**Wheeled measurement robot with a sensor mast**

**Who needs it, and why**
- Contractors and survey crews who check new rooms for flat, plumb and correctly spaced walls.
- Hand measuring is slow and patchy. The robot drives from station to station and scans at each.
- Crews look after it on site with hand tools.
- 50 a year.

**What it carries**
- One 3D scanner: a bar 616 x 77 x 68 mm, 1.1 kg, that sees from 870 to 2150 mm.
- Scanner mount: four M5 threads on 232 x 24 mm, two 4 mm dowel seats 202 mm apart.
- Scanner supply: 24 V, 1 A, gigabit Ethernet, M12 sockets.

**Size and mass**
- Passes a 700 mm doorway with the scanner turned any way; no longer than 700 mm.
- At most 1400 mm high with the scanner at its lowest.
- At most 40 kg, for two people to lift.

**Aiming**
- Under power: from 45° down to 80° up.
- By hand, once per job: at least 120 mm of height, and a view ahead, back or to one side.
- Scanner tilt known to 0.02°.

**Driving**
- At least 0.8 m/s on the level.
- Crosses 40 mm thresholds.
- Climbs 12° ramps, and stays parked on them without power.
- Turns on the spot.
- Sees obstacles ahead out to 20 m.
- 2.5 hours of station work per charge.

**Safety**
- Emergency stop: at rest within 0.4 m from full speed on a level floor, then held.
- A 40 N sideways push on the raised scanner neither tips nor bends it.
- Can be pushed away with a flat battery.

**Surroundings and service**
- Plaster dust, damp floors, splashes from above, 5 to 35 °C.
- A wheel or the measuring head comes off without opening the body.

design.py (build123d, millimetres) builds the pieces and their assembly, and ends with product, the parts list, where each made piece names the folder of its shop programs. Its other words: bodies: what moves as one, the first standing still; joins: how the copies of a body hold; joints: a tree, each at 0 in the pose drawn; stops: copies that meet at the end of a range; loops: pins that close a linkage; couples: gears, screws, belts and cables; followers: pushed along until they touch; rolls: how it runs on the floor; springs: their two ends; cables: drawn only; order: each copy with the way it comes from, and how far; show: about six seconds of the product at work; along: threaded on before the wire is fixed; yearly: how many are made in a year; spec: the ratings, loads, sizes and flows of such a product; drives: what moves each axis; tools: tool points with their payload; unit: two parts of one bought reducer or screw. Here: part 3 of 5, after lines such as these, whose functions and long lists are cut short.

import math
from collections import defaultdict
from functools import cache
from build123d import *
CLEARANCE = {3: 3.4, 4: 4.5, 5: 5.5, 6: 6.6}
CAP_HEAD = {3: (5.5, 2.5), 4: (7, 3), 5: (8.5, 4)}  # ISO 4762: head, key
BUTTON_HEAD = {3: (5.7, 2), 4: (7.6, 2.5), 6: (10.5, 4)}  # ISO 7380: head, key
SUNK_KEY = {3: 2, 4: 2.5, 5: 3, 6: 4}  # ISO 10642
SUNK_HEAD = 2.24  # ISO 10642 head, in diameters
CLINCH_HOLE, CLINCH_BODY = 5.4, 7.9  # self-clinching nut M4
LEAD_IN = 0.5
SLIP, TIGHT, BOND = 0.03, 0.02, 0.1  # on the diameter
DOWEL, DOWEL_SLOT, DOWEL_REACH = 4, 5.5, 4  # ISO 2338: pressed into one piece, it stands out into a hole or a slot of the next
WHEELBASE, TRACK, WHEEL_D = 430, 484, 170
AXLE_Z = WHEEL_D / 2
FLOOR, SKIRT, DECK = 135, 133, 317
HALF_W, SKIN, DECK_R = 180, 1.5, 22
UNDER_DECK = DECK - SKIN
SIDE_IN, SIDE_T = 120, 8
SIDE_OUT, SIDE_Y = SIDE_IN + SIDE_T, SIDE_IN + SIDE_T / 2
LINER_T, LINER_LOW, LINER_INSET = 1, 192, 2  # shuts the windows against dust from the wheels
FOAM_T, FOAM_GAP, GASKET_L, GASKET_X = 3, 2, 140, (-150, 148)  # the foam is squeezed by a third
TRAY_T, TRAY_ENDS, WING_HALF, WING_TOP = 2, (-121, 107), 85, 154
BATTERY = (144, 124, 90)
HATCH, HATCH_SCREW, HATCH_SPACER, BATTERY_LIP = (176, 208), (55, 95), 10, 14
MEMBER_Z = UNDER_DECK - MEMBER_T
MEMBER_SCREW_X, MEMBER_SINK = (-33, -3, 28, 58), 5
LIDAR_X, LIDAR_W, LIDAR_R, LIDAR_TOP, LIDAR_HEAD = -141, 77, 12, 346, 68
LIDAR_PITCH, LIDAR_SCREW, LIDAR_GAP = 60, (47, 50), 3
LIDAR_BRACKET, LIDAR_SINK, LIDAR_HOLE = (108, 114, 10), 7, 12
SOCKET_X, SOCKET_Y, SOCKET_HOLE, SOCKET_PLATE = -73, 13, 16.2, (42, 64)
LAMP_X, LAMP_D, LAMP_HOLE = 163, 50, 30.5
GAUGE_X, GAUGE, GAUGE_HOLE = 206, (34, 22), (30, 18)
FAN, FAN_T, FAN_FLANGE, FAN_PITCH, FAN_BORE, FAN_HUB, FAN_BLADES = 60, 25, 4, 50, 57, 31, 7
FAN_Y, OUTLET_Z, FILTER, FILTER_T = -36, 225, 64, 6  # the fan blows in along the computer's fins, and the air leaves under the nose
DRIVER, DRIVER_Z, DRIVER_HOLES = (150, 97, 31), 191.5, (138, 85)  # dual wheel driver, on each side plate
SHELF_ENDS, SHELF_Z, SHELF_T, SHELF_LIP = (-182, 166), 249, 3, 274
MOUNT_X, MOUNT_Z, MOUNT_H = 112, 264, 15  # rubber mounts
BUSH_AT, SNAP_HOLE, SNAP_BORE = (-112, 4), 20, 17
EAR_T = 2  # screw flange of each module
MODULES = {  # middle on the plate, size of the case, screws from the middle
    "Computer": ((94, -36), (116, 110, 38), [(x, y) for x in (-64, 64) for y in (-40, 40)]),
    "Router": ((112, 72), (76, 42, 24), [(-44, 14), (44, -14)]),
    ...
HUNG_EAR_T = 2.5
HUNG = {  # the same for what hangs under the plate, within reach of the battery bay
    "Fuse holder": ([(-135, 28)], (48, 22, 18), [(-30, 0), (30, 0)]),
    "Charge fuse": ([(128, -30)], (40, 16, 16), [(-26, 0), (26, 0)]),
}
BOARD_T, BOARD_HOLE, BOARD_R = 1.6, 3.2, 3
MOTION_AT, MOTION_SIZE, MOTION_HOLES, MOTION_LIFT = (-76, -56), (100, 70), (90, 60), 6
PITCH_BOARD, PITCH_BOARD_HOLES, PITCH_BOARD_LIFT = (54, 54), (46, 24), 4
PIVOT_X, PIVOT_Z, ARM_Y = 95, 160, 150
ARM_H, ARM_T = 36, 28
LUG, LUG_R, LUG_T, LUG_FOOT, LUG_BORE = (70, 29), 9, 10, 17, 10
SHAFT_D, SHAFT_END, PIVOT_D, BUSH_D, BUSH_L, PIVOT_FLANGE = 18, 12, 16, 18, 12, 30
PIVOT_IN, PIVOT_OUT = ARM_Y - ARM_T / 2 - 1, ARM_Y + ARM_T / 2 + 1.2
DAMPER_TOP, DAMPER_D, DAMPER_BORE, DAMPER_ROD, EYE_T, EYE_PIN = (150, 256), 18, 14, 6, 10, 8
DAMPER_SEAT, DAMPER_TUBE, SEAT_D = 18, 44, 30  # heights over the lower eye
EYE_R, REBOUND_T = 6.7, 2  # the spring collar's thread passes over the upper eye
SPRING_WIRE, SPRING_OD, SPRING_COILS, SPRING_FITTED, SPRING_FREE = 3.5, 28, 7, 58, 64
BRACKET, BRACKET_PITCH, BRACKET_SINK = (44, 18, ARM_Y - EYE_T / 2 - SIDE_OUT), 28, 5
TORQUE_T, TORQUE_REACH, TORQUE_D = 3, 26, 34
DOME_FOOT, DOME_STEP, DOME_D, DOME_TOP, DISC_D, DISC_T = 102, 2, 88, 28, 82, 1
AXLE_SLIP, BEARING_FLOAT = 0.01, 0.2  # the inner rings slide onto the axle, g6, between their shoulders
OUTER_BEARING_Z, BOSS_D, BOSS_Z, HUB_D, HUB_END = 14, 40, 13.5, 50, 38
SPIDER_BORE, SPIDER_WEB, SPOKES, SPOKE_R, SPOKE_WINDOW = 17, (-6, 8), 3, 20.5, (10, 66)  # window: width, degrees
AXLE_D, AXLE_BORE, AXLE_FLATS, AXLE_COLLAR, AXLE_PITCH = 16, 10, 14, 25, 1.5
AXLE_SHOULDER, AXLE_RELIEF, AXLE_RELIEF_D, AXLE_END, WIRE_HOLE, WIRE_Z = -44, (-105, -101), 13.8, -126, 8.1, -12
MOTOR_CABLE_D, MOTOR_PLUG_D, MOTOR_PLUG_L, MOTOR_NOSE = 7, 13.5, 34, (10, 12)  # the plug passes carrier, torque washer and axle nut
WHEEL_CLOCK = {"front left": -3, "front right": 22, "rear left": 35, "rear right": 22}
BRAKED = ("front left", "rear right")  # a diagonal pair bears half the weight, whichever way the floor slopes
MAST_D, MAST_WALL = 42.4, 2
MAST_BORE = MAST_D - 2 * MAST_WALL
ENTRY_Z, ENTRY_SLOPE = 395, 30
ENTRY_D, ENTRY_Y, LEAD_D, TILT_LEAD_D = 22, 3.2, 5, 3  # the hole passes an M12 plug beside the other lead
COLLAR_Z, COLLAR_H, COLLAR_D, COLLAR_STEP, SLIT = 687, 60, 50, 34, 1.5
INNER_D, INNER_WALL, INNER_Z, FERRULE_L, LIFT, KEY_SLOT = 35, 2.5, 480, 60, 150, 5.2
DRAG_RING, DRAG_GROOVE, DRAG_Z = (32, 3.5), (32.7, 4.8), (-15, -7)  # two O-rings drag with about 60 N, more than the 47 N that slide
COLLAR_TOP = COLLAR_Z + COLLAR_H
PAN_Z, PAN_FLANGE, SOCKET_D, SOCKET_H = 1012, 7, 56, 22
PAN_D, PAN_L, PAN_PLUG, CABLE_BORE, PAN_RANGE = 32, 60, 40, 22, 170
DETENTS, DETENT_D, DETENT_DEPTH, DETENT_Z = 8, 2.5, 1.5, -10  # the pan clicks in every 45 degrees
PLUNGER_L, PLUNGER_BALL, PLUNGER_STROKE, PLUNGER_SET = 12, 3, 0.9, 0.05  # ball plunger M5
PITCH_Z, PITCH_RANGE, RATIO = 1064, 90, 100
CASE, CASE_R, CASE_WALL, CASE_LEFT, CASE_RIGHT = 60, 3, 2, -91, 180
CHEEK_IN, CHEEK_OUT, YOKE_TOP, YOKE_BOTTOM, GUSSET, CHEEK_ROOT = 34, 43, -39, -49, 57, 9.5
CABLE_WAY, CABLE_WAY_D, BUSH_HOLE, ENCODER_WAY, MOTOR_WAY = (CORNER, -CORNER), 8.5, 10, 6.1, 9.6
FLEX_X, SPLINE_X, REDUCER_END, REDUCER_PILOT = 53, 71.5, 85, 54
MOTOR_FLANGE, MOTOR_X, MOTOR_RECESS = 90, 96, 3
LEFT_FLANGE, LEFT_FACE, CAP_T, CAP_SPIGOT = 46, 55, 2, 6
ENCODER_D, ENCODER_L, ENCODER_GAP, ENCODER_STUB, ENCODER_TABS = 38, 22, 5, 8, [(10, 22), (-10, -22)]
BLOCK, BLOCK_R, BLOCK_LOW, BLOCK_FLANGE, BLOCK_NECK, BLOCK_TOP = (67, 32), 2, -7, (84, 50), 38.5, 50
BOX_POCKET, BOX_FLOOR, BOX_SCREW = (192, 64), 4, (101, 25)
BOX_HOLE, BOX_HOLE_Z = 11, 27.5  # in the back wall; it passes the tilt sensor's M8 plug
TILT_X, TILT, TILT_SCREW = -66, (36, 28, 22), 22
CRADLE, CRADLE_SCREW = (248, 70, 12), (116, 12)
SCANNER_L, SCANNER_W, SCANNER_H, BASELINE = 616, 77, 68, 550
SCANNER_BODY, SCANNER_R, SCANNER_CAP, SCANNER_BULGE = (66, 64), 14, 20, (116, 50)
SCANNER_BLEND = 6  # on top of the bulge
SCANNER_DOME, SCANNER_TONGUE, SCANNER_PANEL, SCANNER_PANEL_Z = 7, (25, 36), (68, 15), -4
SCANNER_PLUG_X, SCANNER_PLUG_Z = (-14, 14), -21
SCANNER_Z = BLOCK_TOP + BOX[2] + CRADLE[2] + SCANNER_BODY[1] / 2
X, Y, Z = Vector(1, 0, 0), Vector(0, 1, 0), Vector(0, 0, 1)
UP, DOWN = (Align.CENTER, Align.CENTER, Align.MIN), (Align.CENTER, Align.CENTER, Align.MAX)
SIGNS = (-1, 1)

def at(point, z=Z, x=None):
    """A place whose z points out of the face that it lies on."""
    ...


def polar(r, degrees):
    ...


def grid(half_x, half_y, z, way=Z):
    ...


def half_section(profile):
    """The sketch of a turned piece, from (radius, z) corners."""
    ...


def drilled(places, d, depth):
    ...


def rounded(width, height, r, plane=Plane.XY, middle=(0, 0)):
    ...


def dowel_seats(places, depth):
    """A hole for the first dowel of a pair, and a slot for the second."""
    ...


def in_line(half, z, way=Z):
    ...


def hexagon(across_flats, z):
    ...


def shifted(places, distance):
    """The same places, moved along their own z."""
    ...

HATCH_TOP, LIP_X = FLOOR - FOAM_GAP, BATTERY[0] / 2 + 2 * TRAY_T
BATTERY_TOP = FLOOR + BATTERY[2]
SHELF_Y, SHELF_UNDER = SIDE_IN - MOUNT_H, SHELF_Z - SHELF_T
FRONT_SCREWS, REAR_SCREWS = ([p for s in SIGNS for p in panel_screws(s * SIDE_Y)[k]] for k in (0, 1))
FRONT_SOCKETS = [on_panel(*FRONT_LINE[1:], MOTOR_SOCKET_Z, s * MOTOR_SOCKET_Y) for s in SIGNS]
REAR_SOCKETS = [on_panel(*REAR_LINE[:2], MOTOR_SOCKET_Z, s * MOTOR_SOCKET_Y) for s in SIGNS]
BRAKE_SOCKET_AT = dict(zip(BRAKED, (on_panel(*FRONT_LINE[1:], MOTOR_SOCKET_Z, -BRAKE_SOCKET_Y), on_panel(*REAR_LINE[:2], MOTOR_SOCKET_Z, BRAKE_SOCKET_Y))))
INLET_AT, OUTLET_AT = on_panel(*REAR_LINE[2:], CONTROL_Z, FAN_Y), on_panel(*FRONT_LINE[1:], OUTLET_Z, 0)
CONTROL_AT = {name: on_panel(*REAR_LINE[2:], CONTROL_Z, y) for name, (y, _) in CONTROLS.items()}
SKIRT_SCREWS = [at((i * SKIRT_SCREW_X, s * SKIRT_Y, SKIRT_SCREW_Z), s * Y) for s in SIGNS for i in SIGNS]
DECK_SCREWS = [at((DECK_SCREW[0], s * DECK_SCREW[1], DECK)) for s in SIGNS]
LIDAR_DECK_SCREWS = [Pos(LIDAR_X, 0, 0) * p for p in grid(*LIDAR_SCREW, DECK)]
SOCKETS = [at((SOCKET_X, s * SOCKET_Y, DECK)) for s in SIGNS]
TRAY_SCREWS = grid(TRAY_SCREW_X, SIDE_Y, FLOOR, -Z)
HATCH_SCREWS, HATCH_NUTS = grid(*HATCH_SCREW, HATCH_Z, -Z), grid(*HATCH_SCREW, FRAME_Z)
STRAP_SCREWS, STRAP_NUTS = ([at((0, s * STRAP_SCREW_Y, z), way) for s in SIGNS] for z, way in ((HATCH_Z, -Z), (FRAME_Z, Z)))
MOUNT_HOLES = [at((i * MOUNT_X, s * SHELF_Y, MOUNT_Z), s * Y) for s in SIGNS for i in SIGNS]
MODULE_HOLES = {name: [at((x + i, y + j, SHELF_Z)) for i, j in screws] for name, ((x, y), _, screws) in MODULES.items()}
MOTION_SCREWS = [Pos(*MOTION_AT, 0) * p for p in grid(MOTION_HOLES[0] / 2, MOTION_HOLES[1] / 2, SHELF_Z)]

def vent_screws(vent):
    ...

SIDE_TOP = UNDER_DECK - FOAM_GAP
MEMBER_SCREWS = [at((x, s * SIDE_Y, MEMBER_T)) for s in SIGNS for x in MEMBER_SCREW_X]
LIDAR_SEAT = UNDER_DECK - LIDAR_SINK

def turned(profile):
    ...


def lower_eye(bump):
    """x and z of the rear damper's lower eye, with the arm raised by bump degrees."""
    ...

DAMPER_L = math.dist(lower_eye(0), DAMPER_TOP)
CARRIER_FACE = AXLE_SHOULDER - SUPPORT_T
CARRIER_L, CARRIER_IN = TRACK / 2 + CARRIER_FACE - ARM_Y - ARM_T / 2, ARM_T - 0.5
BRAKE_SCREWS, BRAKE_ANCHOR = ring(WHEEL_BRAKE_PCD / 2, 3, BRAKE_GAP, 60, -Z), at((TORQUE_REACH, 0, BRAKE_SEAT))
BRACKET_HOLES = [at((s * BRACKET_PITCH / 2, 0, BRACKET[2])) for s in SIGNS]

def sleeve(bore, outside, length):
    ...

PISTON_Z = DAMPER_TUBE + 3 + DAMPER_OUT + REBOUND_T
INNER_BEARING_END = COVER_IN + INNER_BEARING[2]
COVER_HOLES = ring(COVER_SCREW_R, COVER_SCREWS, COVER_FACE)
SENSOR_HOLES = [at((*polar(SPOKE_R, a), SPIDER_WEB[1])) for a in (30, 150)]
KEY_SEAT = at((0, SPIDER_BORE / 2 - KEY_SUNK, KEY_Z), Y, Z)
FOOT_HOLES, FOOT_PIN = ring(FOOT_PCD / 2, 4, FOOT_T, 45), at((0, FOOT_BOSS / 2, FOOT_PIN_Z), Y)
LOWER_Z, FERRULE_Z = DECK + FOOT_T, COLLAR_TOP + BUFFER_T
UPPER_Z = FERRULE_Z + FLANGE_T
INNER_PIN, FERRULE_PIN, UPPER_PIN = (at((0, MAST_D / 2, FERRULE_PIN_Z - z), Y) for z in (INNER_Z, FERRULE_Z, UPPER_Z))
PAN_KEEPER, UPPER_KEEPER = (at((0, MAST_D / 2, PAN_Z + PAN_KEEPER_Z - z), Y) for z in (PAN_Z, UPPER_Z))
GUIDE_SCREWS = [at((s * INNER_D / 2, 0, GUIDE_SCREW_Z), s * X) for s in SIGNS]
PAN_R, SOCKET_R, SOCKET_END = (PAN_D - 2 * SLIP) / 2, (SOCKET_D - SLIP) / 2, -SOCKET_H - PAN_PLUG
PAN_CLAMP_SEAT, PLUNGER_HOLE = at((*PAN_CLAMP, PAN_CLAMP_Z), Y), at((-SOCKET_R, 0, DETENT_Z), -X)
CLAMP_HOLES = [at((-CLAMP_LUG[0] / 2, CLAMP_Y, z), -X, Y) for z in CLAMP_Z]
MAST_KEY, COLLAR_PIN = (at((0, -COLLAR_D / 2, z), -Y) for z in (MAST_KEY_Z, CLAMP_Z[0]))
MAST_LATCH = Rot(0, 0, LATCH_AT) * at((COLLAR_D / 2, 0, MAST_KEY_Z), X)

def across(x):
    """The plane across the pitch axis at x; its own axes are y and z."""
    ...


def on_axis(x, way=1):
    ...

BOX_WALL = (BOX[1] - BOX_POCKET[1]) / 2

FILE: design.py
@cache
def make_pitch_encoder():
    with BuildPart() as encoder:
        revolve(half_section([(6.03, ENCODER_GAP), (ENCODER_D / 2, ENCODER_GAP), (ENCODER_D / 2, ENCODER_GAP + ENCODER_L, 1), (0, ENCODER_GAP + ENCODER_L), (0, 18), (6.03, 18)]), Axis.Z)
        with Locations(*[Rot(0, 0, math.degrees(math.atan2(y, x))) for x, y in ENCODER_TABS]):  # spring tether
            with Locations((ENCODER_D / 2 - 1, 0, 0)):
                Box(9.5, 6, 1, align=(Align.MIN, Align.CENTER, Align.MIN))
                Box(1, 6, ENCODER_GAP + 1, align=(Align.MIN, Align.CENTER, Align.MIN))
        drilled([at((*spot, 1)) for spot in ENCODER_TABS], CLEARANCE[3], 1)
    return encoder.part


@cache
def make_pitch_encoder_hub():
    with BuildPart() as hub:
        revolve(half_section([(ENCODER_STUB / 2, 0), (8, 0), (8, ENCODER_GAP - 0.2), (6, ENCODER_GAP - 0.2), (6, 17.8), (ENCODER_STUB / 2, 17.8)]), Axis.Z)
        drilled([at((8, 0, 2.5), X)], 3, 8)
    return hub.part


# ---------------------------------------------------------------- bought: scanner and sensors
SCANNER_HALF, SCANNER_BACK = SCANNER_L / 2 - SCANNER_CAP, SCANNER_BODY[0] / 2 - SCANNER_W
SCANNER_FEET, SCANNER_DOWELS = grid(*CRADLE_SCREW, -SCANNER_BODY[1] / 2, -Z), in_line(BOX_SCREW[0], -SCANNER_BODY[1] / 2, -Z)
SCANNER_SOCKETS = [at((x, SCANNER_BACK, SCANNER_PLUG_Z), -Y, -Z) for x in SCANNER_PLUG_X]
SCANNER_WINDOWS = [at((s * BASELINE / 2, SCANNER_BODY[0] / 2, 0), Y) for s in SIGNS]
WINDOW_D, SCANNER_WALL = 22, 2


@cache
def make_scanner():
    depth, height = SCANNER_BODY
    with BuildPart() as body:
        with BuildSketch(Plane.XY.offset(-height / 2)):  # the processor's bulge, with the sockets
            Polygon((-SCANNER_BULGE[0] / 2, 0), (-SCANNER_BULGE[0] / 2, -depth / 2 + 1), (-SCANNER_BULGE[0] / 2 + 20, SCANNER_BACK), (SCANNER_BULGE[0] / 2 - 20, SCANNER_BACK), (SCANNER_BULGE[0] / 2, -depth / 2 + 1), (SCANNER_BULGE[0] / 2, 0), align=None)
        extrude(amount=SCANNER_BULGE[1])
        fillet(body.edges().group_by(Axis.Z)[-1].sort_by(Axis.Y)[:3], SCANNER_BLEND)
        extrude(rounded(depth, height, SCANNER_R, across(0)), amount=SCANNER_HALF, both=True)
        extrude(rounded(depth - 2 * SCANNER_WALL, height - 2 * SCANNER_WALL, SCANNER_R - SCANNER_WALL, across(0)), amount=SCANNER_HALF, both=True, mode=Mode.SUBTRACT)
        panel = at((0, SCANNER_BACK, SCANNER_PANEL_Z), -Y, X)  # the processor's cover, with three screws
        extrude(rounded(*SCANNER_PANEL, 3, Plane(panel)), amount=1)
        with Locations(*[panel * Pos(k * (SCANNER_PANEL[0] / 2 - 5), 0, 1) for k in (-1, 0, 1)]):
            Cylinder(2.5, 1, align=UP)
        with Locations(*SCANNER_FEET, *SCANNER_DOWELS):
            Cylinder(5, 12, align=DOWN)
        drilled(SCANNER_FEET, 5, 10)
        dowel_seats(SCANNER_DOWELS, DOWEL_REACH + 1)
        drilled(SCANNER_SOCKETS, 12, 8)
        drilled(SCANNER_WINDOWS, WINDOW_D, SCANNER_WALL)
    return body.part


@cache
def make_scanner_end_cap():
    with BuildPart() as cap:
        extrude(rounded(SCANNER_BODY[0] + 3, SCANNER_H, SCANNER_R + 2, across(0)), amount=SCANNER_CAP)
        with BuildSketch(Plane.XZ):  # the dome
            with BuildLine():
                rim, half = SCANNER_CAP - SCANNER_DOME, SCANNER_H / 2 + 1
                ThreePointArc((rim, -half), (SCANNER_CAP, 0), (rim, half))
                Polyline((rim, half), (0, half), (0, -half), (rim, -half))
            make_face()
        extrude(amount=SCANNER_W, both=True, mode=Mode.INTERSECT)
        length, width = SCANNER_TONGUE  # laps over the top of the body
        extrude(rounded(length + 8, width, 8, Plane.XY.offset(SCANNER_BODY[1] / 2), (4 - length / 2, 0)), amount=(SCANNER_H - SCANNER_BODY[1]) / 2, taper=45)
        extrude(rounded(SCANNER_BODY[0] - 6, SCANNER_H - 8, SCANNER_R - 2, across(0)), amount=SCANNER_CAP - SCANNER_DOME - 1, mode=Mode.SUBTRACT)
    return cap.part


@cache
def make_scanner_window():
    with BuildPart() as window:
        Cylinder(WINDOW_D / 2, SCANNER_WALL, align=DOWN)
    return window.part


@cache
def make_scanner_optics(length):
    """The camera or the projector behind a window"""
    with BuildPart() as optics:
        Cylinder(WINDOW_D / 2 + 1, 16, align=DOWN)
        with Locations((0, 0, -16)):
            Box(WINDOW_D + 2, WINDOW_D + 12, length, align=DOWN)
    return optics.part


@cache
def make_scanner_processor():
    with BuildPart() as processor:
        Box(150, 36, 10, align=UP)
        with Locations((0, 0, 10)):
            with GridLocations(0, 6, 1, 6):
                Box(90, 2, 14, align=UP)
    return processor.part


@cache
def make_status_light():
    return turned([(0, 0), (2.5, 0), (2.5, 1.5, 0.8), (0, 1.5)])


@cache
def make_tilt_sensor():
    with BuildPart() as sensor:
        extrude(rounded(2 * TILT_SCREW + 8, TILT[1], 3), amount=EAR_T)
        extrude(rounded(*TILT[:2], 3), amount=TILT[2])
        drilled([at((s * TILT_SCREW, 0, EAR_T)) for s in SIGNS], CLEARANCE[3], EAR_T)
    return sensor.part


LIDAR_BASE = 20


@cache
def make_lidar():
    with BuildPart() as lidar:
        extrude(rounded(LIDAR_W, LIDAR_W, LIDAR_R), amount=LIDAR_BASE)
        chamfer(lidar.edges().group_by(Axis.Z)[-1], 3)
        drilled(grid(LIDAR_PITCH / 2, LIDAR_PITCH / 2, 0, -Z), 3, 6)
    return lidar.part


@cache
def make_lidar_window():
    top = LIDAR_TOP - LIDAR_SEAT
    return turned([(0, LIDAR_BASE), (LIDAR_HEAD / 2 - 0.5, LIDAR_BASE), (LIDAR_HEAD / 2, top, 1.5), (0, top)])


# ---------------------------------------------------------------- bought: electrics
@cache
def make_module(name):
    """A cased unit on its screw flange"""
    _, (length, width, height), screws = (MODULES | HUNG)[name]
    ear = HUNG_EAR_T if name in HUNG else EAR_T
    with BuildPart() as module:
        extrude(rounded(max(length, 2 * screws[-1][0] + 8), max(width, 2 * screws[-1][1] + 8), 3), amount=ear)
        if name == "Contactor":
            Cylinder(length / 2, height, align=UP)
        else:
            extrude(rounded(length, width, 3), amount=height)
        if name == "Computer":  # cooling fins, and its sockets
            with Locations((0, 0, height)):
                with GridLocations(0, 8, 1, 12):
                    Box(length, 4, 16, mode=Mode.SUBTRACT)
            with Locations((-length / 2, 0, 14)):
                with GridLocations(0, 20, 1, 5):
                    Box(4, 14, 10, mode=Mode.SUBTRACT)
        if name == "Distribution block":  # a fuse for each thin branch
            with Locations(*[(0, y, height) for _, y in TERMINALS[name][1:4]]):
                Box(3.8, 9, 5, align=UP)
        with Locations(*[(x, y, height) for x, y in TERMINALS.get(name, [])] or [(0, 0, 0)]):
            Cylinder(3, TERMINAL_H, align=UP)
        drilled([at((x, y, ear)) for x, y in screws], CLEARANCE[3], ear)
    return module.part


TERMINAL_H = 3
TERMINALS = {
    "Converter 12 V": [(-20, 0), (20, -10), (20, 0), (20, 10), (8, 10)],
    "Converter 24 V": [(-20, 0), (20, 0)],
    "Contactor": [(-10, 0), (10, 6), (10, -6), (0, -12)],
    "Distribution block": [(x, y) for x in (-7, 7) for y in (-22, -11, 0, 11, 22)],
    "Fuse holder": [(15, 0), (-15, 0)],  # MIDI fuse, ISO 8820-5 SF 30
    "Charge fuse": [(12, 0), (-12, 0)],
}


@cache
def make_wheel_driver():
    length, height, depth = DRIVER
    with BuildPart() as driver:
        Box(length, height, 3, align=UP)
        extrude(rounded(length - 24, height, 2), amount=depth)
        with Locations((0, 0, depth)):
            with GridLocations(8, 0, 13, 1):
                Box(4, height - 20, 8, mode=Mode.SUBTRACT)
        with Locations(*[(s * (length / 2 - 12), 0, 8) for s in SIGNS]):  # a motor's plug at each end
            Box(16, 56, 16, align=UP)
        drilled(grid(DRIVER_HOLES[0] / 2, DRIVER_HOLES[1] / 2, 3), CLEARANCE[4], 3)
    return driver.part


FAN_STRUT = 3


@cache
def make_fan():
    """The air leaves at z = 0."""
    with BuildPart() as frame:
        for z in (0, FAN_T - FAN_FLANGE):
            extrude(rounded(FAN, FAN, 4, Plane.XY.offset(z)), amount=FAN_FLANGE)
        Cylinder(FAN / 2 - 0.2, FAN_T, align=UP)
        Cylinder(FAN_BORE / 2, FAN_T, align=UP, mode=Mode.SUBTRACT)
        Cylinder(FAN_HUB / 2, FAN_STRUT, align=UP)
        with PolarLocations(0, 3):
            Box(FAN_BORE / 2 + 0.5, 4, FAN_STRUT, align=(Align.MIN, Align.CENTER, Align.MIN))
        drilled(grid(FAN_PITCH / 2, FAN_PITCH / 2, FAN_T), 4.3, FAN_T)
    return frame.part


@cache
def make_fan_rotor():
    with BuildPart() as rotor:
        revolve(half_section([(0, FAN_STRUT), (FAN_HUB / 2 - 0.5, FAN_STRUT), (FAN_HUB / 2 - 0.5, FAN_T - 0.5, 1), (0, FAN_T - 0.5)]), Axis.Z)
        with Locations((0, 0, (FAN_STRUT + FAN_T) / 2)):
            with PolarLocations(0, FAN_BLADES):
                Box(FAN_BORE / 2 - 2, 20, 1, rotation=(55, 0, 0), align=(Align.MIN, Align.CENTER, Align.CENTER))
    return rotor.part


@cache
def make_air_filter():
    with BuildPart() as guard:
        extrude(rounded(FILTER, FILTER, 5), amount=FILTER_T)
        Cylinder(FAN_BORE / 2, FILTER_T - 1.5, align=UP, mode=Mode.SUBTRACT)
        with BuildSketch():
            with GridLocations(6, 0, 9, 1):
                Rectangle(4.5, FILTER)
            Circle(FAN_BORE / 2 - 0.5, mode=Mode.INTERSECT)
        extrude(amount=FILTER_T, mode=Mode.SUBTRACT)
        drilled(grid(FAN_PITCH / 2, FAN_PITCH / 2, FILTER_T), CLEARANCE[4], FILTER_T)
    return guard.part


BATTERY_PLUG_X, BATTERY_PLUG, BATTERY_SOCKET = 48, (24, 30, 10), (14, 22, 8)


@cache
def make_battery():
    with BuildPart() as battery:
        extrude(rounded(*BATTERY[:2], 5), amount=BATTERY[2])
        chamfer(battery.edges().group_by(Axis.Z)[-1], 2)
        for s in SIGNS:
            extrude(rounded(*BATTERY_SOCKET[:2], 3, Plane.XY.offset(BATTERY[2]), (s * BATTERY_PLUG_X, 0)), amount=-BATTERY_SOCKET[2], mode=Mode.SUBTRACT)
    return battery.part


@cache
def make_battery_plug():
    with BuildPart() as plug:
        extrude(rounded(*BATTERY_PLUG[:2], 3), amount=BATTERY_PLUG[2])
        extrude(rounded(BATTERY_SOCKET[0] + 2 * TIGHT, BATTERY_SOCKET[1] + 2 * TIGHT, 3 + TIGHT), amount=1 - BATTERY_SOCKET[2])
    return plug.part


def panel_body(thread, reach, front):
    """A part that is pushed through a panel: its thread below z = 0, and the (radius, z) corners of what stands in front."""
    return turned([(0, -reach), (thread / 2, -reach, 0.5), (thread / 2, 0), *front, (0, front[-1][1])])


@cache
def make_lamp_base():
    return panel_body(30, 14, [(LAMP_D / 2, 0), (LAMP_D / 2, 9)])


@cache
def make_lamp_dome():
    with BuildPart() as dome:
        with BuildSketch(Plane.XZ):
            with BuildLine():
                FilletPolyline((0, 9), (LAMP_D / 2, 9), (LAMP_D / 2, 17), (LAMP_D / 2 - 6, 31), (0, 31), radius=[0.5, 10, 5])
                Line((0, 31), (0, 9))
            make_face()
        revolve(axis=Axis.Z)
    return dome.part


@cache
def make_battery_gauge():
    with BuildPart() as gauge:
        extrude(rounded(*GAUGE, 2), amount=2)
        extrude(rounded(GAUGE_HOLE[0] - 0.3, GAUGE_HOLE[1] - 0.3, 1), amount=-12)
        with BuildSketch(Plane.YZ):  # the barbs under the deck
            barb = GAUGE_HOLE[1] / 2
            Polygon((-barb - 0.5, -SKIN - 0.25), (-barb + 1, -7), (barb - 1, -7), (barb + 0.5, -SKIN - 0.25), align=None)
        extrude(amount=5, both=True)
    return gauge.part


STOP_DEPTH, BUTTON_DEPTH, CHARGE_DEPTH, AERIAL_DEPTH = 28, 30, 14, 10


@cache
def make_stop_button_body():
    return turned([(0, -STOP_DEPTH), (7.8, -STOP_DEPTH), (7.8, -9.5), (8, -9.5), (8, 0), (10, 0), (10, 5, 1), (6.6, 5), (6.6, -1), (0, -1)])


@cache
def make_stop_button_head():
    with BuildPart() as head:
        revolve(half_section([(0, 3), (6.57, 3), (6.57, 13), (15, 13, 1), (15, 27), (0, 27)]), Axis.Z)
        fillet(head.edges().group_by(Axis.Z)[-1], 7)
    return head.part


@cache
def make_power_button():
    return panel_body(22, BUTTON_DEPTH, [(12.5, 0), (12.5, 2.2, 1), (8.5, 2.2), (8.5, 2.5)])


@cache
def make_charge_socket():
    return turned([(0, -CHARGE_DEPTH), (8, -CHARGE_DEPTH, 0.5), (8, 0), (9.5, 0), (9.5, 2.5), (8, 2.5), (8, 8), (6.6, 8), (6.6, -2), (0, -2)])


@cache
def make_charge_cap():
    return turned([(7.7, 3), (10, 3), (10, 10, 1), (0, 10), (0, 8), (7.7, 8)])


@cache
def make_aerial():
    return panel_body(12, AERIAL_DEPTH, [(18, 0), (17, 14, 4)])


@cache
def make_deck_socket():
    return turned([(0, -12), (7, -12), (7, -3), (10, -3), (10, 0), (8, 0), (8, 10, 0.5), (6, 10), (6, 1), (0, 1)])


@cache
def make_plug_ring():
    """The knurled ring of an M12 plug, whose thread lies below z = 0."""
    return turned([(0, -7), (6, -7, 0.5), (6, 0), (7.5, 0, 0.5), (7.5, 12, 0.5), (0, 12)])


PLUG_L, ELBOW_Z, ELBOW_L = 48, 20, 26


@cache
def make_straight_plug():
    return turned([(0, 12), (7, 12), (7, 34), (4.5, PLUG_L), (0, PLUG_L)])


@cache
def make_angled_plug():
    with BuildPart() as plug:
        revolve(half_section([(0, 12), (7, 12), (7, ELBOW_Z + 7, 2), (0, ELBOW_Z + 7)]), Axis.Z)
        with Locations(at((0, 0, ELBOW_Z), X)):
            Cone(6.5, 4, ELBOW_L, align=UP)
    return plug.part


MOTOR_SOCKET_H, MOTOR_SOCKET_DEPTH = 10, 9


@cache
def make_motor_socket():
    with BuildPart() as socket:
        revolve(half_section([(0, -MOTOR_SOCKET_DEPTH), (8, -MOTOR_SOCKET_DEPTH, 0.7), (8, MOTOR_SOCKET_H, LEAD_IN), (0, MOTOR_SOCKET_H)]), Axis.Z)
        extrude(hexagon(19, 0), amount=4)
        drilled([at((0, 0, MOTOR_SOCKET_H))], MOTOR_NOSE[0], MOTOR_NOSE[1] + 1)
    return socket.part


@cache
def make_motor_plug():
    r, nose = MOTOR_PLUG_D / 2, MOTOR_NOSE[0] / 2 + TIGHT
    return turned([(0, -MOTOR_NOSE[1]), (nose, -MOTOR_NOSE[1], LEAD_IN), (nose, 0), (r, 0), (r, MOTOR_PLUG_L - 12), (MOTOR_CABLE_D / 2 + 1, MOTOR_PLUG_L), (0, MOTOR_PLUG_L)])


@cache
def make_tilt_lead_grommet():
    """Split, to go round the lead."""
    r, bore = BOX_HOLE / 2 + 0.3, TILT_LEAD_D / 2
    return turned([(bore, 0), (r, 0), (r, -BOX_WALL, LEAD_IN), (bore, -BOX_WALL)])


@cache
def make_cable_bush():
    return turned([(4.2, -6), (BUSH_HOLE / 2, -6), (BUSH_HOLE / 2, 0), (6.2, 0), (6.2, 7, 0.8), (4.2, 7, 0.8)])


@cache
def make_motor_plate_sleeve():
    return sleeve(CABLE_WAY_D, MOTOR_WAY - BOND, MOTOR_FLANGE - REDUCER_END)


@cache
def make_encoder_lead_sleeve():
    return sleeve(4, ENCODER_WAY - BOND, LEFT_FLANGE - CHEEK_IN)

@cache
def make_snap_bush():
    r, bore, catch = SNAP_HOLE / 2 - 0.05, SNAP_BORE / 2, -SHELF_T - 0.2
    with BuildPart() as bush:
        revolve(half_section([(bore, 1.5, 0.6), (r + 1.8, 1.5, 0.5), (r + 1.8, 0), (r, 0), (r, catch), (r + 0.5, catch), (r - 0.5, catch - 4), (bore, catch - 4)]), Axis.Z)
        with PolarLocations(r, 6):  # slits between the fingers
            Box(6, 1.2, 10, align=DOWN, mode=Mode.SUBTRACT)
    return bush.part


ENTRY_WAYS = {s: at((MAST_WALL / 2 - MAST_D / 2, s * ENTRY_Y, 0), (-X).rotate(Axis.Y, ENTRY_SLOPE)) for s in SIGNS}


@cache
def make_mast_grommet():
    """As it sits, bent to the tube; it is split, to go round the two leads."""
    with BuildPart() as grommet:
        with Locations(at((0, 0, 0), -X)):
            Cylinder(ENTRY_D / 2 + 2, MAST_D, align=UP)
        Cylinder(MAST_D / 2, MAST_D, mode=Mode.SUBTRACT)
        with Locations(at((0, 0, 0), -X)):
            Cylinder(ENTRY_D / 2, MAST_D, align=UP)
        Cylinder(MAST_D / 2 + 1.5, MAST_D, mode=Mode.INTERSECT)
        Cylinder(MAST_BORE / 2 - 0.5, MAST_D, mode=Mode.SUBTRACT)
        drilled(shifted(ENTRY_WAYS.values(), 10), LEAD_D, 20)
    return grommet.part


COUPLER_D, SPLITTER_D, OUTLET_D, COUPLER_L = 15, 21.4, 9.6, 35  # the length is that of a socket, and of its plug
# Splitter and coupler hang on the head's leads, one under the other. Each passes the socket's bore with the other's lead beside it,
# and both stand clear of its mouth, to be unplugged, when the head is lifted by 210
SPLITTER_Y, SPLITTER_Z, COUPLER_Y = 3.5, 874, -7
COUPLER_Z = SPLITTER_Z - 2 * COUPLER_L
OUTLETS = dict(zip(("bus", "tilt", "power"), [polar(5.7, a) for a in (90, 210, 330)]))


@cache
def make_cable_socket(d):
    """Moulded on its cable, with its mouth upward; the threads inside are not drawn"""
    return turned([(0, 0), (LEAD_D / 2 + 1.5, 0), (d / 2, 15), (d / 2, COUPLER_L, LEAD_IN), (0, COUPLER_L)])


@cache
def make_cable_plug(d):
    return turned([(0, 0), (d / 2, 0, LEAD_IN), (d / 2, COUPLER_L - 15), (LEAD_D / 2 + 1, COUPLER_L), (0, COUPLER_L)])


# ---------------------------------------------------------------- bought: fasteners and small parts
@cache
def make_screw(standard, m, length):
    tip = [(0, -length), (m / 2, -length, 0.12 * m)]
    with BuildPart() as screw:
        if standard == "ISO4762":
            (head, key), top = CAP_HEAD[m], m
            revolve(half_section([*tip, (m / 2, 0), (head / 2, 0), (head / 2, top, 0.1 * m), (0, top)]), Axis.Z)
        elif standard == "ISO7380":
            (head, key), top = BUTTON_HEAD[m], 0.55 * m
            revolve(half_section([*tip, (m / 2, 0), (head / 2, 0), (head / 2, 0.15 * top), (0.44 * head, 0.55 * top), (0.62 * key, top), (0, top)]), Axis.Z)
        elif standard == "ISO10642":
            key, top = SUNK_KEY[m], 0
            revolve(half_section([*tip, (m / 2, (1 - SUNK_HEAD) * m / 2), (SUNK_HEAD * m / 2, 0), (0, 0)]), Axis.Z)
        else:
            key, top = m / 2, 0
            revolve(half_section([*tip, (m / 2, 0), (0, 0)]), Axis.Z)
        extrude(hexagon(key, top), amount=-0.45 * m, mode=Mode.SUBTRACT)
    return screw.part


@cache
def make_shoulder_screw(length):
    """ISO 7379, 8 mm shoulder, M6."""
    with BuildPart() as screw:
        revolve(half_section([(0, -11), (3, -11, 0.6), (3, -2.6), (2.3, -2.6), (2.3, 0), (EYE_PIN / 2, 0, 0.2), (EYE_PIN / 2, length), (6.5, length), (6.5, length + 5.5, 0.5), (0, length + 5.5)]), Axis.Z)
        extrude(hexagon(4, length + 5.5), amount=-3.3, mode=Mode.SUBTRACT)
    return screw.part


@cache
def make_flange_bolt():
    """DIN 6921, M6 x 16."""
    with BuildPart() as bolt:
        revolve(half_section([(0, -16), (3, -16, 0.7), (3, 0), (7.1, 0), (7.1, 1.1), (5, 2), (0, 2)]), Axis.Z)
        extrude(hexagon(10, 0), amount=6.6)
    return bolt.part


@cache
def make_nut(thread, across_flats, height):
    with BuildPart() as nut:
        extrude(hexagon(across_flats, 0), amount=height)
        Hole(thread / 2)
    return nut.part


@cache
def make_eye_bolt_nut():
    with BuildPart() as nut:
        extrude(hexagon(10, 0), amount=7)
        revolve(half_section([(3, 0), (5, 0), (5.8, 0.62), (5.8, 4.58), (5, 5.2), (4.7, 5.2), (4.7, 7, 0.7), (3, 7)]), Axis.Z, mode=Mode.INTERSECT)
    return nut.part


@cache
def make_clinch_nut():
    return turned([(2, -0.9), (CLINCH_HOLE / 2, -0.9), (CLINCH_HOLE / 2, 0), (CLINCH_BODY / 2, 0), (CLINCH_BODY / 2, 2), (2, 2)])


@cache
def make_sleeve(bore, outside, length):
    return sleeve(bore, outside, length)


@cache
def make_pivot_bush():
    return turned([(PIVOT_D / 2, 1 - BUSH_L), (BUSH_D / 2, 1 - BUSH_L, 0.4), (BUSH_D / 2, 0), (12, 0), (12, 1), (PIVOT_D / 2, 1, 0.3)])


@cache
def make_dowel(length):
    return turned([(0, 0), (DOWEL / 2, 0, 0.4), (DOWEL / 2, length, 0.4), (0, length)])


@cache
def make_rubber_mount():
    with BuildPart() as mount:
        Cylinder(7.5, MOUNT_H, align=UP)
        drilled([at((0, 0, 0), -Z), at((0, 0, MOUNT_H))], 4, 5.5)
    return mount.part


@cache
def make_clamp_lever(stud):
    with BuildPart() as lever:
        for x, z, width, height in ((0, 14, 8.5, 7), (14, 17, 7.5, 6), (30, 24, 9, 6), (45, 27, 9.5, 5.5)):
            with BuildSketch(Plane((x, 0, z), x_dir=Y, z_dir=X)):
                Ellipse(width / 2, height / 2)
        loft()
        revolve(half_section([(0, -stud), (2.5, -stud, 0.5), (2.5, 0), (5, 0), (5, 4), (7, 4), (6.2, 20, 1), (0, 20)]), Axis.Z)
    return lever.part


# ---------------------------------------------------------------- where each copy sits, and the order in which it goes in
PLACES, BODIES, JOINS = defaultdict(list), defaultdict(list, frame=[]), []
SCREW_KINDS = {"Cap": "ISO4762", "Button": "ISO7380", "Sunk": "ISO10642", "Set": "ISO4026"}
SCREWS = {}
HERE = Location()


def fit(name, *places, body="frame"):
    """Sets copies of a piece on a body, and gives their names."""
    first = len(PLACES[name]) + 1
    PLACES[name] += places
    copies = [f"{name}-{first + k}" for k in range(len(places))]
    BODIES[body] += copies
    return copies


def numbers(vector):
    return [round(v, 4) + 0.0 for v in vector]


def spot(place, x=0, y=0, z=0):
    return (place * Pos(x, y, z)).position


def outward(place):
    return place.z_axis.direction


def put(copies, way=None, travel=0):
    return [{"put": copies, "from": numbers(way), "travel": travel}] if travel else [{"put": copies}]


def group(name, steps, way, travel):
    return [{"group": name, "steps": steps}] + put(["@" + name], way, travel)


def join(copies, to, how):
    JOINS.extend([copy, to[0], how] for copy in copies)
    return copies


def inserted(name, places, travel, body="frame", into=None, how="press"):
    """Copies that each come in along their own z; those that come the same way share a step."""
    ways = defaultdict(list)
    for place, copy in zip(places, fit(name, *places, body=body)):
        ways[tuple(numbers(outward(place)))] += join([copy], into, how) if into else [copy]
    return [step for way, copies in ways.items() for step in put(copies, way, travel)]


def screwed(kind, m, length, places, body="frame"):
    name = f"{kind} screw M{m}x{length}"
    SCREWS[name] = (SCREW_KINDS[kind], m, length)
    return inserted(name, places, length + 2, body)


def within(frame, places):
    return [frame * place for place in places]


def behind(places, distance):
    """The same places on the far side of a wall."""
    return [place * Pos(0, 0, -distance) * Rot(180, 0, 0) for place in places]


CORNERS = {"front left": (-1, -1), "front right": (-1, 1), "rear left": (1, -1), "rear right": (1, 1)}
SIDE_AT = {s: Pos(0, s * SIDE_Y, 0) for s in SIGNS}
PIVOT_AT, AXLE_AT, DAMPER_AT = {}, {}, {}
for corner, (sx, sy) in CORNERS.items():
    along = Vector(sx * (WHEELBASE / 2 - PIVOT_X), 0, AXLE_Z - PIVOT_Z).normalized()
    eye = Vector(sx * lower_eye(0)[0], sy * ARM_Y, lower_eye(0)[1])
    PIVOT_AT[corner] = at((sx * PIVOT_X, sy * ARM_Y, PIVOT_Z), -sx * Y, along)
    AXLE_AT[corner] = at((sx * WHEELBASE / 2, sy * TRACK / 2, AXLE_Z), sy * Y, -along)
    up = (Vector(sx * DAMPER_TOP[0], sy * ARM_Y, DAMPER_TOP[1]) - eye).normalized()
    DAMPER_AT[corner] = at(eye, up, Y.cross(up))
MOTION_BOARD_AT = Pos(*MOTION_AT, SHELF_Z + MOTION_LIFT)
HEAD_AT = Pos(0, 0, PITCH_Z)
LEFT_AT, AXIS_AT = HEAD_AT * Rot(0, 0, 180), HEAD_AT * on_axis(0)[0]
BOX_AT, SCANNER_AT = HEAD_AT * Pos(0, 0, BLOCK_TOP), HEAD_AT * Pos(0, 0, SCANNER_Z)
BOARD_X = CASE_RIGHT - CAP_T - CAP_SPIGOT - PITCH_BOARD_LIFT
PITCH_BOARD_AT = HEAD_AT * on_axis(BOARD_X, -1)[0]
PAN_AT = Pos(0, 0, PAN_Z)
BALL_R = PAN_R + math.sqrt(PLUNGER_BALL**2 - DETENT_D**2) / 2  # the detent's ball, seated in its hole
BALL_PRESSED = BALL_R - (PAN_D / 2 + PLUNGER_SET + PLUNGER_BALL / 2 - PLUNGER_STROKE)
HUNG_AT = {name: [at((x, y, SHELF_UNDER), -Z, X) for x, y in middles] for name, (middles, _, _) in HUNG.items()}
MOTOR_SOCKET_AT = {corner: (FRONT_SOCKETS if sx < 0 else REAR_SOCKETS)[sy > 0] for corner, (sx, sy) in CORNERS.items()}
SOCKET_OUT = 10 - SKIN  # how far an M12 socket stands out of its panel
SOCKET_TOP = DECK + SOCKET_OUT
FAN_AT = INLET_AT * Pos(0, 0, -SKIN - FAN_T)


def frame_steps():
    steps = put(fit("Cross shaft", *[at((s * PIVOT_X, 0, PIVOT_Z), Y) for s in SIGNS]))
    for s, name in zip(SIGNS, ("left side", "right side")):
        driver = at((0, s * SIDE_IN, DRIVER_Z), -s * Y, X)
        brackets = [at((i * DAMPER_TOP[0], s * SIDE_OUT, DAMPER_TOP[1]), s * Y, X) for i in SIGNS]
        plate = fit("Side plate", SIDE_AT[s])
        side = put(plate) + put(join(fit("Side liner", Pos(0, s * (SIDE_OUT + LINER_T / 2), 0)), plate, "glue"), s * Y, 10)  # on elastic adhesive, whose thickness is not drawn
        side += inserted("Wheel driver", [driver], 20)
        side += screwed("Cap", 4, 10, within(driver, grid(DRIVER_HOLES[0] / 2, DRIVER_HOLES[1] / 2, 3)))
        side += inserted("Damper bracket", brackets, 20)
        side += screwed("Cap", 5, 20, [b * hole for b in brackets for hole in shifted(BRACKET_HOLES, -BRACKET_SINK)])
        steps += group(name, side, s * Y, 90)
    return steps


def turning_at(corner):
    clock = polar(1, WHEEL_CLOCK[corner])
    return at(AXLE_AT[corner].position, outward(AXLE_AT[corner]), (clock[0], 0, clock[1]))


def brake_steps(corner, seat, arm):
    still, body = AXLE_AT[corner], f"{corner} arm"
    steps = inserted("Brake carrier", [seat], 35, body, arm)
    steps += put(fit("Brake anchor spacer", seat * Pos(TORQUE_REACH, 0, 0), body=body), still.x_axis.direction, 20) + screwed("Sunk", 5, 30, [seat * BRAKE_ANCHOR], body)
    unit = fit("Wheel brake", still, body=body) + fit("Wheel brake disc", turning_at(corner), body=f"{corner} wheel") + fit("Wheel brake lever", still, body=f"{corner} brake release")
    return steps + put(unit, outward(still), 15) + screwed("Cap", 4, 10, within(seat, BRAKE_SCREWS), body)


def suspension_steps(corner):
    sx, sy = CORNERS[corner]
    arm_body, damper_body, rod_body = (f"{corner} {part}" for part in ("arm", "damper", "damper rod"))
    pivot, damper, out = PIVOT_AT[corner], DAMPER_AT[corner], sy * Y
    centre, eye = pivot.position, damper.position
    steps = inserted("Pivot sleeve", [at((centre.X, sy * SIDE_OUT, PIVOT_Z), out)], 45)

    arm = fit("Swing arm", pivot, body=arm_body)
    link = put(arm)
    link += inserted("Pivot bush", [at(centre + s * Y * ARM_T / 2, s * Y) for s in SIGNS], 15, arm_body, arm)
    link += put(join(fit("Eye bush", at(eye - Y * LUG_T / 2, Y), body=arm_body), arm, "press"), Y, 25)
    seat = AXLE_AT[corner] * Pos(0, 0, CARRIER_FACE - CARRIER_L)
    link += brake_steps(corner, seat, arm) if corner in BRAKED else inserted("Wheel carrier", [seat], 35, arm_body, arm)
    steps += group(arm_body, link, out, 45)
    end = at((centre.X, sy * PIVOT_OUT, PIVOT_Z), out)
    steps += inserted("Pivot washer", [end], 10) + inserted("Pivot bolt", shifted([end], 1.5), 18)

    rod = fit("Damper rod", damper, body=rod_body) + fit("Damper buffer", damper, body=rod_body) + fit("Rebound buffer", *shifted([damper], PISTON_Z - REBOUND_T), body=rod_body)
    strut = put(fit("Damper body", damper, body=damper_body) + rod)
    strut += inserted("Spring", shifted([damper], DAMPER_SEAT), DAMPER_L, damper_body)
    strut += inserted("Spring collar", shifted([damper], DAMPER_SEAT + SPRING_FITTED), 50, damper_body)
    steps += group(damper_body, strut, sx * X, 140)
    steps += inserted("Upper eye bolt", [at((sx * DAMPER_TOP[0], sy * (ARM_Y - EYE_T / 2), DAMPER_TOP[1]), out)], 25)
    steps += inserted("Lower eye bolt", [at(eye + out * LUG_T, -out)], 35, rod_body)
    fork = at(eye + out * LUG_T, out)
    return steps + inserted("Eye bolt washer", [fork], 15, rod_body) + inserted("Eye bolt nut", shifted([fork], 1.6), 15, rod_body)


def wheel_steps(corner):
    sx, sy = CORNERS[corner]
    still, out, arm, wheel = AXLE_AT[corner], sy * Y, f"{corner} arm", f"{corner} wheel"
    turning = turning_at(corner)
    flipped = turning * Rot(180, 0, 0)

    carrier = fit("Stator carrier", still, body=arm)
    stator = put(carrier) + put(join(fit("Motor stator", still, body=arm), carrier, "glue") + fit("Motor winding", still, body=arm), out, 35)
    stator += inserted("Wheel encoder", [still], 20, arm) + screwed("Button", 3, 6, within(still, shifted(SENSOR_HOLES, BOARD_T)), arm)

    def bearing(name, z, cover, way):
        """Pressed into its cover by the outer ring, before the cover goes on."""
        return put(join(fit(f"{name} outer ring", turning * Pos(0, 0, z), body=wheel), cover, "press") + fit(f"{name} inner ring", still * Pos(0, 0, z), body=arm), way, 15)

    inner_cover = fit("Inner cover", flipped, body=wheel)  # both covers sit on liquid sealant, which is not drawn
    back = put(inner_cover) + bearing("Inner bearing", -INNER_BEARING_END, inner_cover, out)
    back += put(join(fit("Shaft seal", turning * Pos(0, 0, -HUB_END), body=wheel), inner_cover, "press"), -out, 12)
    rim = fit("Rim", turning, body=wheel)
    rotor = put(rim) + inserted("Tyre", [turning], 50, wheel, rim, "overmould") + inserted("Motor rotor", [turning], 45, wheel, rim, "glue")
    rotor += group(f"{corner} inner cover", back, -out, 15) + screwed("Sunk", 4, 12, within(flipped, COVER_HOLES), wheel)

    outer_cover = fit("Outer cover", turning, body=wheel)
    lid = put(outer_cover) + bearing("Outer bearing", OUTER_BEARING_Z + BEARING_FLOAT, outer_cover, -out)
    lid += put(join(fit("Encoder ring", turning * Pos(0, 0, BOSS_Z), body=wheel), outer_cover, "glue"), -out, 10)

    axle = fit("Axle", still, body=arm)
    motor = put(axle) + put(fit("Key", still * KEY_SEAT, body=arm), still.y_axis.direction, 12)
    motor += inserted("Wire sleeve", [still * at((0, AXLE_BORE / 2, WIRE_Z), Y)], 10, arm, axle, "glue")
    motor += inserted("Axle seal", [still * at((0, 0, AXLE_END), -Z)], 12, arm, axle)
    motor += group(f"{corner} stator", stator, out, 45) + inserted("Circlip", shifted([still], SPIDER_WEB[1]), 20, arm)
    motor += group(f"{corner} rotor", rotor, -out, 150)  # the bearing takes the axle before the magnets reach the stator
    motor += group(f"{corner} cover", lid, out, 20) + screwed("Sunk", 4, 12, within(turning, COVER_HOLES), wheel)
    motor += inserted("Hub disc", shifted([turning], DOME_TOP - DISC_T), 10, wheel, outer_cover, "glue")

    motor += put(fit("Support washer", still * Pos(0, 0, CARRIER_FACE), body=arm), -out, 90)

    face = still * Pos(0, 0, CARRIER_FACE - CARRIER_L - ARM_T - TORQUE_T)
    steps = group(wheel, motor, out, 110) + put(fit("Torque washer", face, body=arm), -out, 28)
    steps += screwed("Cap", 5, 10, behind([face * Pos(TORQUE_REACH, 0, 0)], 0), arm) + inserted("Axle nut", behind([face], 0), 25, arm)  # the nut is tightened to 50 N m
    if corner in BRAKED:
        plug = BRAKE_SOCKET_AT[corner] * Pos(0, 0, SOCKET_OUT)
        steps += put(fit("Plug ring", plug) + fit("Straight plug", plug), outward(plug), 15)
    socket = f"Motor socket-{list(CORNERS).index(corner) + 1}"
    return steps + inserted("Motor plug", shifted([MOTOR_SOCKET_AT[corner]], MOTOR_SOCKET_H), 15, into=[socket])


def floor_steps():
    tray = fit("Floor tray", HERE)
    steps = put(tray) + inserted("Clinch nut", HATCH_NUTS + behind(SKIRT_SCREWS, SKIN + TRAY_T), 5, into=tray)
    return group("floor", steps, -Z, 140) + screwed("Button", 4, 10, TRAY_SCREWS)


def electronics_steps():
    plate = fit("Electronics plate", HERE)
    steps = put(plate) + inserted("Snap bush", [Pos(*BUSH_AT, SHELF_Z)], 10, into=plate, how="snap")
    steps += inserted("Rubber mount", MOUNT_HOLES, 10) + screwed("Button", 4, 8, behind(MOUNT_HOLES, SHELF_T))
    for name, (middle, _, _) in MODULES.items():
        steps += inserted(name, [Pos(*middle, SHELF_Z)], 45) + screwed("Cap", 3, 6, shifted(MODULE_HOLES[name], EAR_T))
    for name, places in HUNG_AT.items():
        steps += inserted(name, places, 40) + screwed("Cap", 3, 5, [place * Pos(x, y, HUNG_EAR_T) for place in places for x, y in HUNG[name][2]])
    steps += inserted("Motion board spacer", MOTION_SCREWS, 10) + inserted("Motion board", [MOTION_BOARD_AT], 40)
    steps += screwed("Cap", 3, 12, shifted(MOTION_SCREWS, MOTION_LIFT + BOARD_T))
    steps = group("electronics", steps, Z, 80) + screwed("Cap", 4, 12, shifted(MOUNT_HOLES, MOUNT_H + SIDE_T))
    member = Pos(0, 0, MEMBER_Z)
    steps += inserted("Cross-member", [member], 25) + screwed("Cap", 4, 20, within(member, shifted(MEMBER_SCREWS, -MEMBER_SINK)))
    for k, s in enumerate(SIGNS):
        steps += inserted("Deck gasket", [Pos(x, s * SIDE_Y, SIDE_TOP) for x in GASKET_X], 10, into=[f"Side plate-{k + 1}"], how="glue")
    return steps


def through_panel(name, nut, places, travel=40):
    return inserted(name, places, travel) + inserted(nut, behind(places, SKIN), travel)


def brake_socket_steps(corner):
    place = BRAKE_SOCKET_AT[corner]
    return put(fit("Brake socket", *shifted([place], -SKIN)), -outward(place), 25) + inserted("Socket nut", [place], 12)


def filter_steps(vent):
    return inserted("Air filter", [vent], 10) + screwed("Button", 4, 16, shifted(vent_screws(vent), FILTER_T))


def fan_steps():
    """The nuts come in from the side, between the fan's two flanges."""
    steps = put(fit("Fan", FAN_AT) + fit("Fan rotor", FAN_AT), -X, 20) + filter_steps(INLET_AT)
    for place in behind(vent_screws(INLET_AT), SKIN + FAN_FLANGE):
        off = outward(place) * 6
        aside = (place.position - spot(INLET_AT, z=-SKIN - FAN_FLANGE)).normalized() * 12
        steps.append({"put": fit("Vent nut", place), "path": [numbers(off), numbers(aside)]})
    return steps


def cover_steps():
    front = put(fit("Front panel", HERE)) + through_panel("Motor socket", "Socket nut", FRONT_SOCKETS, 15) + brake_socket_steps(BRAKED[0])
    front += filter_steps(OUTLET_AT) + inserted("Vent nut", behind(vent_screws(OUTLET_AT), SKIN), 12)
    steps = group("front end", front, -X, 200) + screwed("Button", 4, 10, FRONT_SCREWS)

    stop = CONTROL_AT["stop"]
    rear = put(fit("Rear panel", HERE)) + through_panel("Motor socket", "Socket nut", REAR_SOCKETS, 15) + brake_socket_steps(BRAKED[1]) + fan_steps()
    rear += put(fit("Stop button", stop) + fit("Stop button head", stop), X, 40) + inserted("Panel nut M16", behind([stop], SKIN), 35)
    rear += through_panel("Power button", "Panel nut M22", [CONTROL_AT["power"]]) + through_panel("Charge socket", "Panel nut M16", [CONTROL_AT["charge"]])
    rear += inserted("Charge cap", [CONTROL_AT["charge"]], 10, into=["Charge socket-1"]) + through_panel("Aerial", "Panel nut M12", [CONTROL_AT["aerial"]])
    steps += group("rear end", rear, X, 170) + screwed("Button", 4, 10, REAR_SCREWS)

    shell, lamp, lidar = fit("Shell", HERE), Pos(LAMP_X, 0, DECK), Pos(LIDAR_X, 0, LIDAR_SEAT)
    top = put(shell) + put(fit("Lidar bracket", Pos(LIDAR_X, 0, UNDER_DECK)), -Z, 40) + screwed("Button", 4, 10, LIDAR_DECK_SCREWS)
    top += put(fit("Lidar", lidar) + fit("Lidar window", lidar), Z, 20) + inserted("Lidar seal", [Pos(LIDAR_X, 0, UNDER_DECK)], 35, into=["Lidar-1"])
    top += screwed("Cap", 3, 8, within(lidar, grid(LIDAR_PITCH / 2, LIDAR_PITCH / 2, LIDAR_SINK - LIDAR_BRACKET[2], -Z)))
    top += put([copy for name, place in zip(("Data socket", "Deck socket"), shifted(SOCKETS, -SKIN)) for copy in fit(name, place)], -Z, 25) + inserted("Connector plate", [Pos(SOCKET_X, 0, DECK)], 15)
    top += inserted("Socket nut", shifted(SOCKETS, SKIN), 12)
    top += put(fit("Lamp base", lamp) + fit("Lamp dome", lamp), Z, 20) + inserted("Lamp nut", behind([lamp], SKIN), 20)
    top += inserted("Battery gauge", [Pos(GAUGE_X, 0, DECK)], 20, into=shell, how="snap")
    return steps + group("shell", top, Z, 200) + screwed("Button", 4, 8, SKIRT_SCREWS) + screwed("Button", 4, 10, DECK_SCREWS)


def battery_steps():
    strap, battery = fit("Battery strap", HERE), fit("Battery", Pos(0, 0, FLOOR))
    hoop = put(strap) + inserted("Clinch nut", STRAP_NUTS, 5, into=strap)
    hoop += put(join(fit("Battery pad", Pos(0, 0, BATTERY_TOP + FOAM_GAP - FOAM_T)), strap, "glue"), -Z, 100)
    hatch = fit("Battery hatch", HERE)
    pack = put(hatch) + inserted("Hatch spacer", grid(*HATCH_SCREW, HATCH_TOP), 10, into=hatch, how="glue") + inserted("Hatch gasket", [Pos(0, 0, HATCH_TOP)], 10, into=hatch, how="glue")
    pack += inserted("Battery tray", [HERE], 10) + put(battery, Z, 25) + group("strap", hoop, Z, 100) + screwed("Button", 4, 10, STRAP_SCREWS)
    pack += inserted("Battery plug", [Pos(s * BATTERY_PLUG_X, 0, BATTERY_TOP) for s in SIGNS], 15, into=battery)
    return group("battery", pack, -Z, 110) + screwed("Button", 4, 10, HATCH_SCREWS)


def mast_steps():
    foot_at, collar_at, inner_at = Pos(0, 0, DECK), Pos(0, 0, COLLAR_Z), Pos(0, 0, INNER_Z)
    foot = fit("Mast foot", foot_at)
    steps = put(foot, Z, 20) + screwed("Sunk", 6, 20, within(foot_at, FOOT_HOLES))
    lower = join(fit("Lower tube", Pos(0, 0, LOWER_Z)), foot, "glue")
    steps += put(lower, Z, 50) + screwed("Set", 5, 8, [foot_at * FOOT_PIN])
    steps += put(join(fit("Mast grommet", Pos(0, 0, ENTRY_Z)), lower, "press"), -X, 20)

    inner, collar = fit("Inner tube", inner_at, body="mast"), join(fit("Mast collar", collar_at), lower, "clamp")
    ferrule = join(fit("Ferrule", Pos(0, 0, FERRULE_Z), body="mast"), inner, "glue")
    upper = join(fit("Upper tube", Pos(0, 0, UPPER_Z), body="mast"), ferrule, "glue")
    slide = put(inner) + put(collar, Z, 130) + put(join(fit("Lift buffer", Pos(0, 0, COLLAR_TOP), body="mast"), ferrule, "glue"), Z, 70)
    slide += put(ferrule, Z, 70) + put(upper, Z, 70) + screwed("Button", 3, 6, [inner_at * INNER_PIN], "mast")
    slide += inserted("Head socket", [PAN_AT], 50, "mast", upper, "glue")
    guide = put(fit("Mast guide", inner_at, body="mast"))
    for z, way in zip(DRAG_Z, (-Z, Z)):
        guide += put(join(fit("Drag ring", inner_at * Pos(0, 0, z), body="mast"), ["Mast guide-1"], "press"), way, 30)
    slide += group("guide", guide, -Z, 25) + screwed("Sunk", 3, 6, within(inner_at, GUIDE_SCREWS), "mast")
    steps += group("upper mast", slide, Z, 280) + screwed("Set", 5, 10, [collar_at * MAST_KEY]) + screwed("Set", 5, 6, [collar_at * COLLAR_PIN])
    steps += screwed("Cap", 5, 25, [collar_at * CLAMP_HOLES[0]]) + inserted("Collar lever", [collar_at * CLAMP_HOLES[1]], 30)
    steps += inserted("Mast latch", [collar_at * MAST_LATCH], 10)
    data, power = (Pos(SOCKET_X, s * SOCKET_Y, SOCKET_TOP) for s in SIGNS)
    return steps + put(fit("Data plug ring", data) + fit("Straight data plug", data), Z, 15) + put(fit("Plug ring", power) + fit("Straight plug", power), Z, 15)


def head_steps():
    """With the mast down, the head is held over it and plugged in; the connectors go down the socket's bore one after the other, and the spigot follows."""
    coupler, splitter = Pos(0, COUPLER_Y, COUPLER_Z), Pos(0, SPLITTER_Y, SPLITTER_Z)
    head = [{"group": "head", "steps": pitch_drive_steps() + scanner_steps() + pitch_motor_steps()}]
    data = put(fit("Head coupler", coupler, body="head")) + inserted("Head coupler plug", shifted([coupler], COUPLER_L), 15, "head")
    power = put(fit("Head splitter", splitter, body="head"))
    for x, y in OUTLETS.values():
        power += inserted("Head splitter plug", [splitter * Pos(x, y, COUPLER_L)], 15, "head")
    return head + group("coupler", data, Z, PAN_Z - COUPLER_Z + 5) + group("splitter", power, Z, PAN_Z - SPLITTER_Z + 5) + put(["@head"], Z, PAN_L + 10)


def pan_steps():
    """The keeper stays tight for good; the clamp screw is eased with a key to turn the head."""
    steps = screwed("Button", 4, 8, [PAN_AT * PAN_KEEPER], "mast") + screwed("Cap", 5, 20, [PAN_AT * PAN_CLAMP_SEAT], "mast")
    nose = PAN_AT * at((-PAN_D / 2 - PLUNGER_SET, 0, DETENT_Z), X)
    return steps + put(fit("Pan detent", nose, body="mast") + fit("Pan detent ball", *shifted([nose], -BALL_PRESSED), body="detent ball"), -X, 15)


def on_shaft(x):
    return AXIS_AT * Pos(0, 0, x)
